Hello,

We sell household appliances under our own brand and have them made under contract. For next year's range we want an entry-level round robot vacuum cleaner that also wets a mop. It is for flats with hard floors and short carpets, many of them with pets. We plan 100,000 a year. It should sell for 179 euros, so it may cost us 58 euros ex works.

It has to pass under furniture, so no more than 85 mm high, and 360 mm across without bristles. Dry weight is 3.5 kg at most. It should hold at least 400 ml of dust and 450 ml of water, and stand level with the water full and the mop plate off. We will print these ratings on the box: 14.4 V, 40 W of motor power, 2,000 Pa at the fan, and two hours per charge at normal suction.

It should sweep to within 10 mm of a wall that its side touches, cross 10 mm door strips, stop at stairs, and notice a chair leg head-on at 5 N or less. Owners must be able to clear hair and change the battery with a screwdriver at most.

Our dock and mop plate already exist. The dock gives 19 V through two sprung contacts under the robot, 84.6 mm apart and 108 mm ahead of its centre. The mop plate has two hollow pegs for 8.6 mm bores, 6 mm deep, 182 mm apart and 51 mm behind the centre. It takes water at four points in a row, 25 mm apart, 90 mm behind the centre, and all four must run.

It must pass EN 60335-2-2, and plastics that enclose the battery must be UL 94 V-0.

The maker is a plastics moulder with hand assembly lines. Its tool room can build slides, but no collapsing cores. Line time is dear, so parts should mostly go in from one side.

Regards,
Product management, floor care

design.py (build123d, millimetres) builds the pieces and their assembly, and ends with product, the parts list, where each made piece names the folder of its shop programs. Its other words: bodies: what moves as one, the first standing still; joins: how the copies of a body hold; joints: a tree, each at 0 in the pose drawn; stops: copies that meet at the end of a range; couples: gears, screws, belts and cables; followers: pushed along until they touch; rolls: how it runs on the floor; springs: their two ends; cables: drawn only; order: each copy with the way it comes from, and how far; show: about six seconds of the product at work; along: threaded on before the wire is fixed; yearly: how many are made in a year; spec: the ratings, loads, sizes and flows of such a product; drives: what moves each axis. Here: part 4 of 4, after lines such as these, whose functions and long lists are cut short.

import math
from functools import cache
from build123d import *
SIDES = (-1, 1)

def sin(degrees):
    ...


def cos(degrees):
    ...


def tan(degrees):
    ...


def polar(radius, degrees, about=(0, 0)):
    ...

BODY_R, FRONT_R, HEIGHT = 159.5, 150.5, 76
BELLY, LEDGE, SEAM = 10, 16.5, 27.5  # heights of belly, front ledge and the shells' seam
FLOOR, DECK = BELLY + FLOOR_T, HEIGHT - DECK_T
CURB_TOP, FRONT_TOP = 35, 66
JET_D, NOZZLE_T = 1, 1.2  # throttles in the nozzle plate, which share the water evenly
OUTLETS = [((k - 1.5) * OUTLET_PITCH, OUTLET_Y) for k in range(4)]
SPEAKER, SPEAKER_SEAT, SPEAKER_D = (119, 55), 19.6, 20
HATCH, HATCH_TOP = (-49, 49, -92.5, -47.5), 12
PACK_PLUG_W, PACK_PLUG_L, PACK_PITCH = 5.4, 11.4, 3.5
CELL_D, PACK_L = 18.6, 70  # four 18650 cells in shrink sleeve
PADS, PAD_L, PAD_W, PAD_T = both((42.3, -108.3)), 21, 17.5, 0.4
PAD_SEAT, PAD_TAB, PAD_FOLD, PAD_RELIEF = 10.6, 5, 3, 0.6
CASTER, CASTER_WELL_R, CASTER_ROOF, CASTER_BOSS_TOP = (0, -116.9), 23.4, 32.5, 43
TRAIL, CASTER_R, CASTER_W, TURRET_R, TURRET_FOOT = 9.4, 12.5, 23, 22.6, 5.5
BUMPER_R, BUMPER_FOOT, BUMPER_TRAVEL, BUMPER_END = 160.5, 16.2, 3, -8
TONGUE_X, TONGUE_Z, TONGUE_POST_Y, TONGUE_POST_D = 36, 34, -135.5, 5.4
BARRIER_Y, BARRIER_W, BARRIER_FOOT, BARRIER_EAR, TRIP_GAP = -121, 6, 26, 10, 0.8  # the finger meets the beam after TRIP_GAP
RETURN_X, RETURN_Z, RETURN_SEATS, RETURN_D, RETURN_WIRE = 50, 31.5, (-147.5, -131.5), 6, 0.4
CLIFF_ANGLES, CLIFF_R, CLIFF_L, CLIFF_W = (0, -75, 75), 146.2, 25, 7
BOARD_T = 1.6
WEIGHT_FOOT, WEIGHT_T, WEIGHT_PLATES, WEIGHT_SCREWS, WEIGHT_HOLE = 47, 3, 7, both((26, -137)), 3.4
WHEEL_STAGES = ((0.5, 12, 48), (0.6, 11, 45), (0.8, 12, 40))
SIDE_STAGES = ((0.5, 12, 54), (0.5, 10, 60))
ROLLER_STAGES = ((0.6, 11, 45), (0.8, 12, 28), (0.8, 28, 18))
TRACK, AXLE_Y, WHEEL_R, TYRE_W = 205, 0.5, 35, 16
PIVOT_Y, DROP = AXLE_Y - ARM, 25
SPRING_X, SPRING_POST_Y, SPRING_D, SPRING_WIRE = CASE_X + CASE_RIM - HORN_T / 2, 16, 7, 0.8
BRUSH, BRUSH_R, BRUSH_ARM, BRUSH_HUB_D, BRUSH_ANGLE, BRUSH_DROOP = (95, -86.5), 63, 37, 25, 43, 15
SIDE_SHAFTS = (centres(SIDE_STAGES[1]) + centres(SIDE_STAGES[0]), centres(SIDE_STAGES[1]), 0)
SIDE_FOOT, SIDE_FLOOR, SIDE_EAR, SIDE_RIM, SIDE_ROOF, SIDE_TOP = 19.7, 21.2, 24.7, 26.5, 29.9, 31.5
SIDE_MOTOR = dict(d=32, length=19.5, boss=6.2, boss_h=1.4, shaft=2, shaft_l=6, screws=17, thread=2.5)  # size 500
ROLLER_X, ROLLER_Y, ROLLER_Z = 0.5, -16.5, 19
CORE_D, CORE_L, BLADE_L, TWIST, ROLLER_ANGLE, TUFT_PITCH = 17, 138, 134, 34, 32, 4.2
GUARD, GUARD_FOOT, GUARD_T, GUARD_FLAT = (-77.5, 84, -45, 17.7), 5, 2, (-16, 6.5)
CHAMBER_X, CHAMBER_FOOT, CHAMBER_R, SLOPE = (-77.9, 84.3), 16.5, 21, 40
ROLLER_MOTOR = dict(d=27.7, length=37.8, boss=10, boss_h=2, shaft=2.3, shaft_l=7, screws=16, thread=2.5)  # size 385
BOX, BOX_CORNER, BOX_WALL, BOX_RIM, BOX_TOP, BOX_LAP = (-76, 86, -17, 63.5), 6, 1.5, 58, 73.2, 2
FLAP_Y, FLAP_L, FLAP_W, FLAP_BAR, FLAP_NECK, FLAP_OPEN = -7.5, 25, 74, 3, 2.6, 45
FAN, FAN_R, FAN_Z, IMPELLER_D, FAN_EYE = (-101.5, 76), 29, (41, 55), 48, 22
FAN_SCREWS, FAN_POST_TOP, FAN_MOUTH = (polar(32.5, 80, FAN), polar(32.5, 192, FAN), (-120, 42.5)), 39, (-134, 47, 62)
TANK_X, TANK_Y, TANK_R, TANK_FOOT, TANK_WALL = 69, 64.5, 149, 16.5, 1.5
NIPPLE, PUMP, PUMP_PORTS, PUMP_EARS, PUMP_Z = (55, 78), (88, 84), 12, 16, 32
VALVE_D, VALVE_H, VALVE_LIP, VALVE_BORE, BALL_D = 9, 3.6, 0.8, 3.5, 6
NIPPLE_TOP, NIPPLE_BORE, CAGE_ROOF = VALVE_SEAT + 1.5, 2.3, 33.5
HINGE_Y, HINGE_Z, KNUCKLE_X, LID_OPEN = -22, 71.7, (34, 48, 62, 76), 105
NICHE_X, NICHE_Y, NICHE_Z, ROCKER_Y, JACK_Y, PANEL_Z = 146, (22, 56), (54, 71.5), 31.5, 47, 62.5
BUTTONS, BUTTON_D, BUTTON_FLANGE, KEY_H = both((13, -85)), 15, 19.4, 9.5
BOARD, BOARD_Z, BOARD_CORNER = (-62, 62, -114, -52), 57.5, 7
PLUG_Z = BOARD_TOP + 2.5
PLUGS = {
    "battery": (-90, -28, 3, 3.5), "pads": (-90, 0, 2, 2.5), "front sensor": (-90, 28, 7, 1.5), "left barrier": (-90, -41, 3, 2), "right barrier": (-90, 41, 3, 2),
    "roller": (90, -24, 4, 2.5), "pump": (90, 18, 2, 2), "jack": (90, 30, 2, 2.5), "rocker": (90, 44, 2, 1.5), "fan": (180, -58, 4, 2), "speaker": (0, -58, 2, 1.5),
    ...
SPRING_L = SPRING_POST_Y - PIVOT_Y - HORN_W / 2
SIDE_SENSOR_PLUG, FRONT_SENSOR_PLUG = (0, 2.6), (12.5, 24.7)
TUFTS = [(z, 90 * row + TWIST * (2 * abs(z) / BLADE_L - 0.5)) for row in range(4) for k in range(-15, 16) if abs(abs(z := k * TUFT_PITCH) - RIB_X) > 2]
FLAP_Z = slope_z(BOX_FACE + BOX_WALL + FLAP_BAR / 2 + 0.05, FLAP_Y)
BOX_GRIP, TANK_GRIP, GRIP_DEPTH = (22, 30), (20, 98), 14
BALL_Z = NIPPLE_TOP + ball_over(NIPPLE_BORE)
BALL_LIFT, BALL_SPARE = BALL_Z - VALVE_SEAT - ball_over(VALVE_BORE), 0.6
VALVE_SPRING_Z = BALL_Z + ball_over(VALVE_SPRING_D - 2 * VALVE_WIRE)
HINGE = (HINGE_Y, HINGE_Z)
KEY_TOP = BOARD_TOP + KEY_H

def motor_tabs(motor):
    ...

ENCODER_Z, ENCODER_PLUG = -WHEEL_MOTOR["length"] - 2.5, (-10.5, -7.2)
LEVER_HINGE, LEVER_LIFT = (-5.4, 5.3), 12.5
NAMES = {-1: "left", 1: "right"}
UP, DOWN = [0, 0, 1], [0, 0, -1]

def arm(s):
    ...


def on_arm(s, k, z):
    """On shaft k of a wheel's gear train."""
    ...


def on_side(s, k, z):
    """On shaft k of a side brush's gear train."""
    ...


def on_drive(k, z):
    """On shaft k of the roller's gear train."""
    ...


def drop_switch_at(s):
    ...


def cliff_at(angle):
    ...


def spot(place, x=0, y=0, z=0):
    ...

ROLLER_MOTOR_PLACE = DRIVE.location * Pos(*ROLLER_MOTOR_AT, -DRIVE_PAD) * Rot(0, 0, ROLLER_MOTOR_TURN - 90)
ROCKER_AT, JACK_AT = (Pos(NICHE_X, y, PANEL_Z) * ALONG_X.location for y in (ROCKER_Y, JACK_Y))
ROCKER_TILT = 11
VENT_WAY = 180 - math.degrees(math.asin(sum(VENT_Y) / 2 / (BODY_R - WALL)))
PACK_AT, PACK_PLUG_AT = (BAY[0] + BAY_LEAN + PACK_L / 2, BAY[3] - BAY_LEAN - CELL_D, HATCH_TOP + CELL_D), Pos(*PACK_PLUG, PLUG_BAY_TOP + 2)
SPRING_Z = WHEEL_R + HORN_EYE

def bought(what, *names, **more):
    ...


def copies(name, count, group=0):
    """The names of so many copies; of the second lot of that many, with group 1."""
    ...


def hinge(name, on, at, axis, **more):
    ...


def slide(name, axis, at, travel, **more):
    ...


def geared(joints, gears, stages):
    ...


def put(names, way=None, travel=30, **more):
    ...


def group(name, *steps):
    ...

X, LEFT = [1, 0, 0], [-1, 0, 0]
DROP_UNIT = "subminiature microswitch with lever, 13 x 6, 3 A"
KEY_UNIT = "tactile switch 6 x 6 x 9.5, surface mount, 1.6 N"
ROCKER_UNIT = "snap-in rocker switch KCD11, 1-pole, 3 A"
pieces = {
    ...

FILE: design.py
    **bought(DROP_UNIT, "Drop lever", material="stainless steel 301", finish="stainless steel", grams=0.1),
    **bought(KEY_UNIT, "Key switch", "Key plunger", material="PA66", finish="black plastic", grams=0.2),
    **bought(ROCKER_UNIT, "Power switch", "Power rocker", material="PA66", finish="black plastic", grams=1),
}
pieces["Charging pad"]["set"] = True

ROLLER_TUFTS = copies("Roller tuft", len(TUFTS))
bodies = {
    "frame": ["Chassis-1"],
    "bumper": ["Bumper-1", *copies("Bumper window", 3), "Bumper strip-1", *copies("Strip screw", 8)],
    "lid": ["Top lid-1", *copies("Hinge pin", 2), *copies("Lid magnet", 2)],
    "caster": ["Caster turret-1", "Caster stem-1", "Stem clip-1", "Caster axle-1"],
    "caster roller": copies("Caster roller", 2),
    "roller": ["Roller gear-1", "Roller core-1", "Roller blades-1", "Bearing outer ring-1", *ROLLER_TUFTS],
    "roller idler": ["Idler gear-1"],
    "roller first gear": ["Second gear-3"],
    "roller rotor": ["Roller rotor-1", "Roller pinion-1"],
    "fan": ["Impeller-1"],
    "dust box": ["Dust box-1", "Dust box lid-1", "HEPA filter-1", "Foam prefilter-1", "Grip bridge-1"],
    "flap": ["Inlet flap-1"],
    "tank": ["Water tank-1", "Tank top-1", "Filler plug-1", "Tank valve-1", "Valve cage-1", "Grip bridge-2"],
    "tank valve": ["Valve ball-1"],
    "power rocker": ["Power rocker-1"],
}
ROLLER_JOINTS = ["roller rotor", "roller first gear", "roller idler", "roller"]
DRIVE_INSERTS = ["Roller bush-1", "Roller gear pin-1", "Idler pin-1"]
joints = [
    slide("bumper", [0, 1, 0], [0, TONGUE_POST_Y, TONGUE_Z], BUMPER_TRAVEL),  # a blow on the flank skews it by 1.2 degrees on its posts, and that finger goes 0.7 past its beam
    hinge("lid", "frame", [0, *HINGE], X, range=[0, LID_OPEN]),  # magnets keep it shut; open, it leans on its stop
    hinge("caster", "frame", [*CASTER, CURB_TOP], UP),
    hinge("caster roller", "caster", [0, CASTER[1] + TRAIL, CASTER_R], X),
    *[hinge(name, "frame", spot(on_drive(k, 0)), X) for k, name in enumerate(ROLLER_JOINTS)],
    hinge("fan", "frame", [*FAN, FAN_Z[0]], DOWN),
    slide("dust box", UP, [*BOX_GRIP, BOX_RIM], 70, comes_out=True, holds_by="hand", after={"lid": LID_OPEN}),  # the shut lid keeps it down on its gaskets
    hinge("flap", "dust box", [0, FLAP_Y, FLAP_Z], X, range=[0, FLAP_OPEN], holds_by="load"),
    slide("tank", UP, [*TANK_GRIP, BOX_RIM], 70, comes_out=True, holds_by="hand", after={"lid": LID_OPEN}),  # the shut lid and the nipple's sleeve keep it in
    {"name": "tank valve", "type": "slide", "on": "tank", "moves": "tank valve", "at": [*NIPPLE, BALL_Z], "axis": UP, "range": [-BALL_LIFT, BALL_SPARE]},
    hinge("power rocker", "frame", spot(ROCKER_AT, z=0.75), DOWN, range=[0, 2 * ROCKER_TILT], holds_by=["Power rocker-1", "Power switch-1"]),
]
couples = geared(ROLLER_JOINTS, ["Roller pinion-1", "Second gear-3", "Idler gear-1", "Roller gear-1"], ROLLER_STAGES)
stops = [{"joint": "bumper", "at": at, "between": ["Bumper-1", "Chassis-1"]} for at in (0, BUMPER_TRAVEL)]
stops += [{"joint": "lid", "at": at, "between": ["Top lid-1", "Top shell-1"]} for at in (0, LID_OPEN)]
stops += [{"joint": "flap", "at": 0, "between": ["Inlet flap-1", "Dust box-1"]}]
stops += [{"joint": "tank valve", "at": at, "between": ["Valve ball-1", other]} for at, other in ((-BALL_LIFT, "Tank valve-1"), (BALL_SPARE, "Valve cage-1"))]
# A drive gives its motor's torque times the ratio, less a tenth for each mesh.
drives = [
    {"joint": "roller", "by": ["Roller motor-1", "Roller rotor-1"], "rated": 0.035, "peak": 0.22, "speed": 7800},
    {"joint": "fan", "by": ["Fan-1", "Impeller-1"], "rated": 0.007, "peak": 0.015, "speed": 126000},
]
joins = [
    *[[window, "Bumper-1", "weld"] for window in copies("Bumper window", 3)], ["Nozzle plate-1", "Manifold-1", "weld"],
    ["Grip bridge-1", "Dust box lid-1", "weld"], ["Grip bridge-2", "Tank top-1", "weld"], ["Duct lid-1", "Fan duct-1", "weld"], ["Tank top-1", "Water tank-1", "weld"],
    ["Caster roller-2", "Caster roller-1", "weld"], ["Caster stem-1", "Caster turret-1", "press"], ["Caster axle-1", "Caster turret-1", "press"], ["Stem clip-1", "Caster stem-1", "snap"],
    ["Roller pinion-1", "Roller rotor-1", "glue"], ["Roller blades-1", "Roller core-1", "overmould"],
    *[[part, "Roller gear case-1", "press"] for part in DRIVE_INSERTS],  # all gear pins are push fits, and captive
    ["Bearing outer ring-1", "Roller core-1", "press"], ["Bearing inner ring-1", "Roller cap-1", "press"],
    *[[tuft, "Roller core-1", "press"] for tuft in ROLLER_TUFTS],  # the staples bite into the holes' walls
    ["Guard-1", "Chassis-1", "snap"], ["Dust box lid-1", "Dust box-1", "snap"], ["Inlet flap-1", "Dust box-1", "snap"], ["Power switch-1", "Top shell-1", "snap"],
    ["HEPA filter-1", "Dust box lid-1", "press"], ["Foam prefilter-1", "Dust box lid-1", "press"],  # their squeezed foam holds them, and they pull out by hand
    ["Inlet gasket-1", "Roller chamber-1", "glue"], ["Outlet gasket-1", "Fan duct-1", "glue"], ["Fan gasket-1", "Fan-1", "glue"], ["Exhaust foam-1", "Top shell-1", "glue"],
    ["Filler plug-1", "Tank top-1", "press"], ["Tank valve-1", "Water tank-1", "press"], ["Speaker-1", "Chassis-1", "glue"],
    *[[tape, other, "glue"] for tape in copies("Cover tape", 3) for other in ("Top cover-1", "Top shell-1")], *[[cushion, "Chassis-1", "glue"] for cushion in copies("Battery cushion", 3)],
    ["Valve cage-1", "Water tank-1", "weld"], ["Battery socket-1", "Chassis-1", "snap"], ["Battery plug-1", "Battery socket-1", "press"],  # the plug latches, and comes off with the pack
]
followers = [{"joint": "tank valve", "between": ["Valve ball-1", "Manifold-1"], "toward": -1}]
springs = [{"copy": "Valve spring-1", "from": ["tank", [*NIPPLE, CAGE_ROOF]], "to": ["tank valve", [*NIPPLE, VALVE_SPRING_Z]]}]
arm_steps, side_steps = [], []

for k, s in enumerate(SIDES):
    side, n, out, inward = NAMES[s], k + 1, [s, 0, 0], [-s, 0, 0]
    case, housing = f"{side.title()} gear case-1", f"{side.title()} wheel housing-1"
    wheel_joints = [f"{side} {part}" for part in ("wheel rotor", "first gear", "second gear", "wheel")]
    brush_joints = [f"{side} {part}" for part in ("brush rotor", "brush gear", "brush")]
    bodies |= {
        f"{side} arm": [case, f"Gear cover-{n}", f"Wheel motor-{n}", f"Axle bush-{n}", *copies("Cover screw", 3, k), *copies("Wheel motor screw", 2, k), *copies("Wheel gear pin", 2, k)],
        wheel_joints[0]: [f"Wheel rotor-{n}", f"Wheel pinion-{n}"],
        wheel_joints[1]: [f"First gear-{n}"],
        wheel_joints[2]: [f"Second gear-{n}"],
        wheel_joints[3]: [f"Axle gear-{n}", f"Wheel-{n}", f"Tyre-{n}", f"Wheel screw-{n}"],
        f"{side} drop lever": [f"Drop lever-{n}"],
        brush_joints[0]: [f"Side rotor-{n}", f"Side pinion-{n}"],
        brush_joints[1]: [f"Side gear-{n}"],
        brush_joints[2]: [f"Brush gear-{n}", f"Side brush-{n}", f"Brush screw-{n}", *copies("Brush tuft", 3, k)],
        f"{side} button": [f"Button-{n}", f"Key plunger-{n}"],
    }
    joints += [
        hinge(f"{side} arm", "frame", spot(arm(s)), LEFT, range=[0, DROP], lifted=True),
        *[hinge(name, f"{side} arm", spot(on_arm(s, j, 0)), X) for j, name in enumerate(wheel_joints)],
        hinge(f"{side} drop lever", "frame", spot(drop_switch_at(s), *LEVER_HINGE), [0, 0, s], range=[0, LEVER_LIFT - 1]),
        *[hinge(name, "frame", spot(on_side(s, j, SIDE_FLOOR)), [0, 0, -s]) for j, name in enumerate(brush_joints)],
        slide(f"{side} button", DOWN, [*BUTTONS[k], KEY_TOP], 0.25),
    ]
    couples += geared(wheel_joints, [f"{gear}-{n}" for gear in ("Wheel pinion", "First gear", "Second gear", "Axle gear")], WHEEL_STAGES)
    couples += geared(brush_joints, [f"{gear}-{n}" for gear in ("Side pinion", "Side gear", "Brush gear")], SIDE_STAGES)
    followers += [{"joint": f"{side} drop lever", "between": [f"Drop lever-{n}", case], "toward": -1}]
    stops += [
        {"joint": f"{side} arm", "at": 0, "between": [case, housing]}, {"joint": f"{side} arm", "at": DROP, "between": [case, "Chassis-1"]},
        {"joint": f"{side} button", "at": 0.25, "between": [f"Key plunger-{n}", f"Key switch-{n}"]},
    ]
    springs += [
        {"copy": f"Wheel spring-{n}", "from": ["frame", [s * SPRING_X, SPRING_POST_Y, SPRING_Z]], "to": [f"{side} arm", [s * SPRING_X, SPRING_POST_Y - SPRING_L, SPRING_Z]]},
        {"copy": f"Bumper spring-{n}", "from": ["frame", [s * RETURN_X, RETURN_SEATS[1], RETURN_Z]], "to": ["bumper", [s * RETURN_X, RETURN_SEATS[0], RETURN_Z]]},
    ]
    drives += [
        {"joint": f"{side} wheel", "by": [f"Wheel motor-{n}", f"Wheel rotor-{n}"], "rated": 0.15, "peak": 0.7, "speed": 480},
        {"joint": f"{side} brush", "by": [f"Side motor-{n}", f"Side rotor-{n}"], "rated": 0.03, "peak": 0.14, "speed": 800},
    ]
    joins += [
        [f"Wheel pinion-{n}", f"Wheel rotor-{n}", "glue"], [f"Side pinion-{n}", f"Side rotor-{n}", "glue"], [f"Axle bush-{n}", case, "press"],
        [f"Tyre-{n}", f"Wheel-{n}", "press"],  # stretched over the rim's crown and keys
        *[[gear_pin, case, "press"] for gear_pin in copies("Wheel gear pin", 2, k)],
        [f"Side gear pin-{n}", f"Side gear case-{n}", "press"], [f"Hinge pin-{n}", "Top lid-1", "press"],
        *[[f"Side brush-{n}", tuft, "overmould"] for tuft in copies("Brush tuft", 3, k)],
        [f"Drop switch-{n}", housing, "press"],  # pushed on two pegs, and kept there by the top shell
        [f"Charging pad-{n}", "Chassis-1", "stake"],  # its two tabs are folded over the floor
        [f"Button-{n}", f"Key plunger-{n}", "press"],  # pushed on, and captive under the glass
        [f"Key switch-{n}", "Main board-1", "solder"], [f"Lid magnet-{n}", "Top lid-1", "glue"], [f"Shell magnet-{n}", "Top shell-1", "glue"],
        [f"Water hose-{n}", "Manifold-1", "press"], [f"Water hose-{n}", "Water pump-1", "press"],  # stretched over both nipples, and trapped between them
    ]
    side_steps += [
        put(f"Side gear case-{n}", UP, 70), put(f"Side gear pin-{n}", UP, 60), put(f"Brush gear-{n}", UP, 70), put(f"Side gear-{n}", UP, 60),
        group(f"{side} side motor", put([f"Side motor-{n}", f"Side rotor-{n}"]), put(f"Side gear cover-{n}", DOWN), put(copies("Side motor screw", 2, k), DOWN), put(f"Side pinion-{n}", DOWN)),
        put(f"@{side} side motor", UP, 60), put(copies("Side case screw", 2, k), UP, 60),
    ]
    arm_steps += [
        group(f"{side} tyre", put(f"Wheel-{n}"), put(f"Tyre-{n}", inward)),
        group(
            f"{side} wheel module", put(case), put(f"Axle bush-{n}", out), put(copies("Wheel gear pin", 2, k), out), put([f"Wheel motor-{n}", f"Wheel rotor-{n}"], inward, 40), put(copies("Wheel motor screw", 2, k), out),
            *[put(f"{part}-{n}", out, 40) for part in ("Wheel pinion", "First gear", "Second gear", "Axle gear", "Gear cover")], put(copies("Cover screw", 3, k), out),
            put(f"@{side} tyre", inward, 50), put(f"Wheel screw-{n}", inward),
        ),
        put(f"@{side} wheel module", UP, 80),
        group(f"{side} housing", put(housing), put([f"Drop switch-{n}", f"Drop lever-{n}"], UP)),
        put(f"@{side} housing", UP, 50), put(copies("Housing screw", 3, k), UP, 50), put(f"Wheel spring-{n}", UP),
    ]

order = [
    put("Chassis-1"), put("Speaker-1", UP, 70), put(copies("Charging pad", 2), DOWN), put(copies("Battery cushion", 3), DOWN, 50),
    group("manifold", put("Manifold-1"), put("Nozzle plate-1", DOWN)), put("@manifold", UP, 70), put(copies("Manifold screw", 2), UP, 70),
    group("barrel", put("Caster roller-1"), put("Caster roller-2", X)),
    group("caster", put("Caster turret-1"), put("Caster stem-1", UP), put("Stem clip-1", UP), put("@barrel", DOWN), put("Caster axle-1", X, 45)),
    put("@caster", DOWN, 45), put("Battery socket-1", UP, 50),
    put(copies("Cliff window", 6), UP, 60), put(["Front sensor board-1", *copies("Sensor board", 2)], UP, 50), put(copies("Sensor screw", 6), UP, 50),
    *side_steps, *arm_steps,
    group(
        "roller drive", put("Roller gear case-1"), put(DRIVE_INSERTS, LEFT), put(["Roller motor-1", "Roller rotor-1"], X), put(copies("Roller motor screw", 2), LEFT),
        *[put(part, LEFT) for part in ("Roller pinion-1", "Second gear-3", "Idler gear-1", "Roller gear-1", "Roller gear cover-1", "Drive cover screw-1")],
    ),
    group("chamber", put("Roller chamber-1"), put("Inlet gasket-1", [0, sin(SLOPE), cos(SLOPE)]), put("@roller drive", LEFT, 60), put(copies("Drive screw", 2), LEFT)),
    put("@chamber", UP, 80), put(copies("Chamber screw", 4), UP, 70),
    group("pump", put("Water pump-1"), put(copies("Water hose", 2), DOWN)), put("@pump", UP, 70), put(copies("Pump screw", 2), UP, 60),
    group("blower", put(["Fan-1", "Impeller-1"]), put("Fan gasket-1", UP)),
    group("duct", put("Fan duct-1"), put("Duct lid-1", UP), put("Outlet gasket-1", X)),
    put(copies("Fan mount", 3), UP, 50), put("@blower", UP, 60), put("@duct", UP), put(copies("Fan screw", 3), UP, 50),
    put(copies("Light barrier", 2), UP, 60), put(copies("Barrier screw", 2), UP, 60),
    group("bumper", put("Bumper-1"), *[put(f"Bumper window-{k + 1}", [*polar(1, a - 90), 0]) for k, a in enumerate(CLIFF_ANGLES)], put(copies("Bumper spring", 2), [0, 1, 0])),
    put("@bumper", UP, 70), put(copies("Tongue washer", 2), UP, 50), put(copies("Tongue screw", 2), UP, 55), put("Bumper strip-1", DOWN), put(copies("Strip screw", 8), DOWN),
    *[put(plate, UP) for plate in copies("Weight plate", WEIGHT_PLATES)], put(copies("Weight screw", 2), UP, 40),
    group("board", put("Main board-1"), *[put([f"Key switch-{n}", f"Key plunger-{n}"], UP) for n in (1, 2)]),
    put("@board", UP), put("Board cover-1", UP), put(copies("Board screw", 4), UP), put(copies("Button", 2), UP),
    group("filter lid", put("Dust box lid-1"), put("Grip bridge-1", UP), put("HEPA filter-1", DOWN), put("Foam prefilter-1", DOWN)),
    group("dust box", put("Dust box-1"), put("Inlet flap-1", UP, 40), put("@filter lid", UP, 40)),
    group("tank", put("Water tank-1"), *[put(part, UP, 65) for part in ("Tank valve-1", "Valve ball-1", "Valve spring-1", "Valve cage-1")], put("Tank top-1", UP), put(["Grip bridge-2", "Filler plug-1"], UP)),
    put("@dust box", UP, 70), put("@tank", UP, 70),
    group("lid", put("Top lid-1"), put(copies("Lid magnet", 2), DOWN)),
    group(
        "top", put("Top shell-1"), put([*copies("Cover tape", 3), *copies("Shell magnet", 2)], UP), put("Top cover-1", UP), put("Exhaust foam-1", [*polar(-1, VENT_WAY), 0]), put("@lid", UP), put("Hinge pin-1", LEFT, 45), put("Hinge pin-2", X, 45),
        put(["Power switch-1", "Power rocker-1"], X), put("Charging jack-1", X), put("Jack nut-1", LEFT, 15),
    ),
    put("@top", UP, 60), put(copies("Shell screw", 6), DOWN, 70),
    put("Battery plug-1", DOWN), put("Battery-1", DOWN, 55), put("Battery hatch-1", [0, cos(25), -sin(25)], 25, turn={"at": [0, HATCH[2], BELLY], "axis": X, "angle": -25}), put(copies("Hatch screw", 2), DOWN),
    group("bearing", put(["Bearing inner ring-1", "Bearing outer ring-1"]), put("Roller cap-1", X)),
    group(
        "roller", put("Roller core-1"), put("Roller blades-1", in_place="poured"),  # blades and side brushes are injection-moulded over their inserts
        *[put([tuft for tuft, (_, a) in zip(ROLLER_TUFTS, TUFTS) if a == angle], [0, *polar(1, ROLLER_ANGLE + angle)], 15) for angle in sorted({a for _, a in TUFTS})], put("@bearing", X),
    ),
    put("@roller", path=[[4.4, 0, 0], [0, 0, -45]]),
    group("guard", put("Guard-1"), put("Scraper-1", UP), put("Scraper clamp-1", UP), put(copies("Guard screw", 3), DOWN)),
    put("@guard", [0, cos(20), -sin(20)], 25, turn={"at": [0, GUARD[2], FLOOR], "axis": X, "angle": -20}),
    *[step for k in range(2) for step in (
        group(f"brush {k + 1}", put(copies("Brush tuft", 3, k)), put(f"Side brush-{k + 1}", in_place="poured")), put(f"@brush {k + 1}", DOWN), put(f"Brush screw-{k + 1}", DOWN),
    )],
]

# Supply rails
#   dock pads or jack   19 V, a diode each, to a CN3704 charger that needs no firmware: 0.56 A, 16.8 V within 1 %, trickle for a flat pack, thermistor cut-out.
#                       It lies on the pack's side of the main switch, so it charges with the rocker off too.
#                       Protection board, connectors of 10 and 15 A, an 8 A fuse, then a 35 A MOSFET. The rocker switches its gate, and so cuts all drives.
#   logic               3.3 V, 0.5 A: step-down converter, fed by a diode each from battery and charger, for controller, gyro, Wi-Fi, sensors and encoders
# Loads; each has a keyed plug on the main board (see PLUGS), and the 12 V motors are pulsed down to their voltage
#   wheel motors        H-bridge DRV8870 each, which limits at 1.2 A; six cores, with the Hall encoder
#   roller motor        MOSFET and shunt; 4.3 A at stall, which the controller cuts off at 2 A; two wires, on two poles each
#   side motors         MOSFET and shunt each; 0.4 A at stall, which the controller cuts off; two wires each
#   pump                a MOSFET, 0.4 A; two wires
#   fan                 its own driver, 1.5 A; four cores: supply, ground, PWM, speed
#   sensor boards       six cores: supply, ground, emitters, cliff and wall to the ADC, dock receiver; the front board has a second receiver and a seventh core
#   light barriers      inputs, their lamps on a controller pin; three cores each
#   drop switches       inputs that stop the wheels; two wires each
#   speaker             a transistor stage; two wires
WIRE, CORES = 1.3, {-1: "black plastic", 0: "white plastic", 1: "red plastic"}
LANE_X, LANE_Y, LOOP_Y = 118.5, -38, 81  # the loom's way over the wheel housings, along the board's rear edge, and back in the tail


def socket(name, pole=0, out=0):
    """A point at a socket's mouth, or that far in front of it; pole counts along the edge from its middle."""
    way, place, _, pitch = PLUGS[name]
    along = place + pole * pitch
    x, y = {0: (BOARD[1] + out, along), 180: (BOARD[0] - out, along), 90: (along, BOARD[3] + out), -90: (along, BOARD[2] - out)}[way]
    return x, y, PLUG_Z


def lead(d, finish, *corners, ends_on="frame"):
    """A cable round these corners, each bent at 3.6 diameters."""
    points = [Vector(c) for c in corners]
    ways = [(b - a).normalized() for a, b in zip(points, points[1:])]
    through = [(points[0], ways[0])]
    for corner, before, after in zip(points[1:], ways, ways[1:]):
        turn = before.get_angle(after)
        run, bulge = 3.6 * d * tan(turn / 2), 3.6 * d * (1 / cos(turn / 2) - 1)
        through += [(corner - before * run, before), (corner + (after - before).normalized() * bulge, (before + after).normalized()), (corner + after * run, after)]
    if ends_on != "frame":
        del through[-3:]  # the last bend hangs free, as slack
    stations = [("frame", *station) for station in through] + [(ends_on, points[-1], ways[-1])]
    return {"d": d, "finish": finish, "through": [[body, [round(v, 2) for v in at], [round(v, 3) for v in way]] for body, at, way in stations]}


def pair(d, *corners, ends_on="frame"):
    """Two sleeves side by side: one with the supply and outgoing cores, one with those that return."""
    points = [Vector(c) for c in corners]
    ways = [(b - a).normalized() for a, b in zip(points, points[1:])]
    side = ways[0].cross(Vector(UP)).normalized() * 0.53 * d
    shifts = [side]
    for before, after in zip(ways, ways[1:]):
        mitre = (before + after).normalized()
        shifts.append(side - before * (side.dot(mitre) / before.dot(mitre)))
        side -= mitre * 2 * side.dot(mitre)
    return [lead(d, CORES[k], *(at + shift * k for at, shift in zip(points, shifts + [side])), ends_on=ends_on) for k in SIDES]


def lane(name, k, z):
    """From a socket on the rear edge to the right wheel housing."""
    start = socket(name, k / 2)
    return start, (start[0], LANE_Y - k, z), (LANE_X + k, LANE_Y - k, z)


def service_loop(name, k, tab, z, low):
    """To a terminal in the top shell, with 120 mm to spare: the lead is plugged in while the shell is held above the open chassis."""
    back, rise = LOOP_Y + k, LANE_X + 5
    return *lane(name, k, z), (LANE_X + k, back, z), (LANE_X + k, back, low), (rise, tab[1], low), (rise, *tab[1:]), tab


def from_above(end, rise):
    return (end[0], end[1], end[2] + rise), end


SENSOR_PLUG = BOARD_T + 4.3
cables = [
    *pair(1.6, socket("fan"), socket("fan", out=36), (BOARD[0] - 36, LANE_Y + 2, PLUG_Z), (-LANE_X, LANE_Y + 2, PLUG_Z), (-LANE_X, 29, PLUG_Z), (-129, 35, FAN_Z[0] - 6), (*polar(39, 225, FAN), FAN_Z[0] - 6), (*polar(15, 225, FAN), FAN_Z[0] - 6)),
    *pair(1.4, socket("front sensor"), socket("front sensor", out=7.5), (*socket("front sensor", out=7.5)[:2], 52.5), *from_above(spot(cliff_at(0), *FRONT_SENSOR_PLUG, CURB_TOP + SENSOR_PLUG), 6.5)),
]
for k in (-1, 0, 1):  # minus, thermistor and plus: from the board to the socket beside the pack, and from its plug to the pack
    # The pack's own lead is 60 long, and lies folded beside the plug
    x, y, _ = socket("battery", k, 8)
    top, side, z = spot(PACK_PLUG_AT, 0, PACK_PITCH * k, 4), spot(PACK_PLUG_AT, PACK_PLUG_W / 2, PACK_PITCH * k, -10), 47.5 + 1.9 * k
    cables += [
        lead(1.6, CORES[k], socket("battery", k), (x, y, PLUG_Z), (x, y, z), (x, -106, z), (top[0], -96, z), (*top[:2], z), top),
        lead(1.6, CORES[k], side, (PACK_AT[0] - PACK_L / 2, *side[1:])),
    ]
for k in SIDES:
    tab = k * (PADS[1][0] - PAD_L / 2 + PAD_FOLD), PADS[1][1], FLOOR + PAD_T
    roller_tab = sorted((spot(ROLLER_MOTOR_PLACE, x, y, -ROLLER_MOTOR["length"] - 3) for x, y in motor_tabs(ROLLER_MOTOR)), key=lambda p: p[1])[k > 0]
    rocker_tab, jack_tab = spot(ROCKER_AT, 2.5 - 2.5 * k, 0, -16.5), spot(JACK_AT, -2 * k, 0, -13)
    pump_tab = PUMP[0] + 1, PUMP[1] + k * PUMP_PORTS / 2, PUMP_Z + 34.4
    cables += [lead(WIRE, CORES[k], *corners) for corners in (
        (socket("pads", k / 2), socket("pads", k / 2, 9.5), (*socket("pads", k / 2, 9.5)[:2], 50), *from_above(tab, 29)),
        (socket("roller", k), (socket("roller", k)[0], *roller_tab[1:]), roller_tab),
        service_loop("rocker", k, rocker_tab, PANEL_Z, 49),
        service_loop("jack", k, jack_tab, PANEL_Z + 2, 51),
        (*lane("pump", k, pump_tab[2]), (LANE_X + k, 60, pump_tab[2]), (102, *pump_tab[1:]), pump_tab),
        (socket("speaker", -k / 2), socket("speaker", -k / 2, 24 + k), (BOARD[1] + 24 + k, LANE_Y + 6.5 - k, 60.3), (LANE_X + k, LANE_Y + 6.5 - k, 60.3), (LANE_X + k, 28, 60.3), *from_above((SPEAKER[0] + k, SPEAKER[1] - 6.8, SPEAKER_SEAT + 3), 18)),
    )]
for s in SIDES:
    side = NAMES[s]
    sensor, encoder = spot(cliff_at(s * CLIFF_ANGLES[2]), *SIDE_SENSOR_PLUG, CURB_TOP + SENSOR_PLUG), spot(arm(s), ENCODER_PLUG[0], 0, ENCODER_Z - 2)
    outer, inner = ((s * (BRUSH[0] - SIDE_SHAFTS[0] - x), BRUSH[1] - 1.2, SIDE_TOP + SIDE_MOTOR["length"] + 1.8) for x, _ in motor_tabs(SIDE_MOTOR))
    cables += [
        *pair(1.7, socket(f"{side} wheel"), socket(f"{side} wheel", out=18), (encoder[0], -72, 52), (encoder[0], -72, WHEEL_R), encoder, ends_on=f"{side} arm"),
        *pair(1.4, socket(f"{side} sensor"), socket(f"{side} sensor", out=64), (s * 135, -53, 58), *from_above(sensor, 9)),
        *pair(1.2, socket(f"{side} barrier"), *from_above((socket(f"{side} barrier")[0], BARRIER_Y, BARRIER_FOOT + 10.5), PLUG_Z - BARRIER_FOOT - 10.5)),
        lead(WIRE, CORES[1], socket(f"{side} brush", 0.5), (outer[0], *socket(f"{side} brush", 0.5)[1:]), (outer[0], outer[1] - 7, outer[2]), outer),
        lead(WIRE, CORES[-1], socket(f"{side} brush", -0.5), socket(f"{side} brush", -0.5, 6), (*socket(f"{side} brush", -0.5, 6)[:2], 52), (inner[0], socket(f"{side} brush", -0.5)[1], 52), inner),
    ]
    for k in SIDES:
        terminal, x = spot(drop_switch_at(s), 2.54 * (k - 1), -5), s * (98 - k)
        behind = terminal[1] + 1.4 + 1.2 * k
        run = (x, -78, 58.2), (x, behind, 58.2), (terminal[0] - 3 * s, behind, 58.2)
        cables.append(lead(WIRE, CORES[k], socket(f"{side} drop", k / 2), socket(f"{side} drop", k / 2, 28 - k / 2), *run, terminal))

product = {
    "name": "Robot vacuum and mop",
    "yearly": 100000,
    "pieces": pieces,
    "bodies": bodies,
    "joins": joins,
    "joints": joints,
    "stops": stops,
    "couples": couples,
    "followers": followers,
    "springs": springs,
    "drives": drives,
    "cables": cables,
    "rolls": {"along": [0, -1, 0], "wheels": [["left wheel", "Tyre-1"], ["right wheel", "Tyre-2"], ["caster roller", *copies("Caster roller", 2)]]},
    "order": order,
    "show": [
        {"move": {"right button": 0.25}, "seconds": 0.2},
        {"move": {"right button": 0, "flap": FLAP_OPEN, "fan": 360}, "seconds": 0.3},
        {"move": {"roll": 400, "roller": 1440, "left brush": 720, "right brush": 720, "fan": 2880}, "seconds": 2.5, "steady": True},
        {"move": {"bumper": BUMPER_TRAVEL}, "seconds": 0.3},
        {"move": {"roll": 250, "bumper": 0, "caster": 180, "roller": 2160, "left brush": 1080, "right brush": 1080, "fan": 4320}, "seconds": 1.2, "steady": True},
        {"move": {"flap": 0, "lid": LID_OPEN}, "seconds": 1},
        {"move": {"dust box": 70}, "seconds": 1},
    ],
    "spec": {
        "size": [2 * BUMPER_R, 320, HEIGHT], "grams": 3000, "volts": 14.4, "watts": 40, "run_hours": 2,
        "flows": [
            {"of": "air", "bar": 0.02, "in": [ROLLER_X, 3, 30], "out": [FAN_MOUTH[0] + 3, sum(FAN_MOUTH[1:]) / 2, sum(FAN_Z) / 2], "open": {"flap": FLAP_OPEN}},
            {"of": "water", "bar": 0.1, "in": [*NIPPLE, TANK_FOOT + VALVE_H], "out": [*OUTLETS[0], BELLY + 0.4], "open": {"tank valve": 0}, "bore": JET_D},
        ],
    },
}
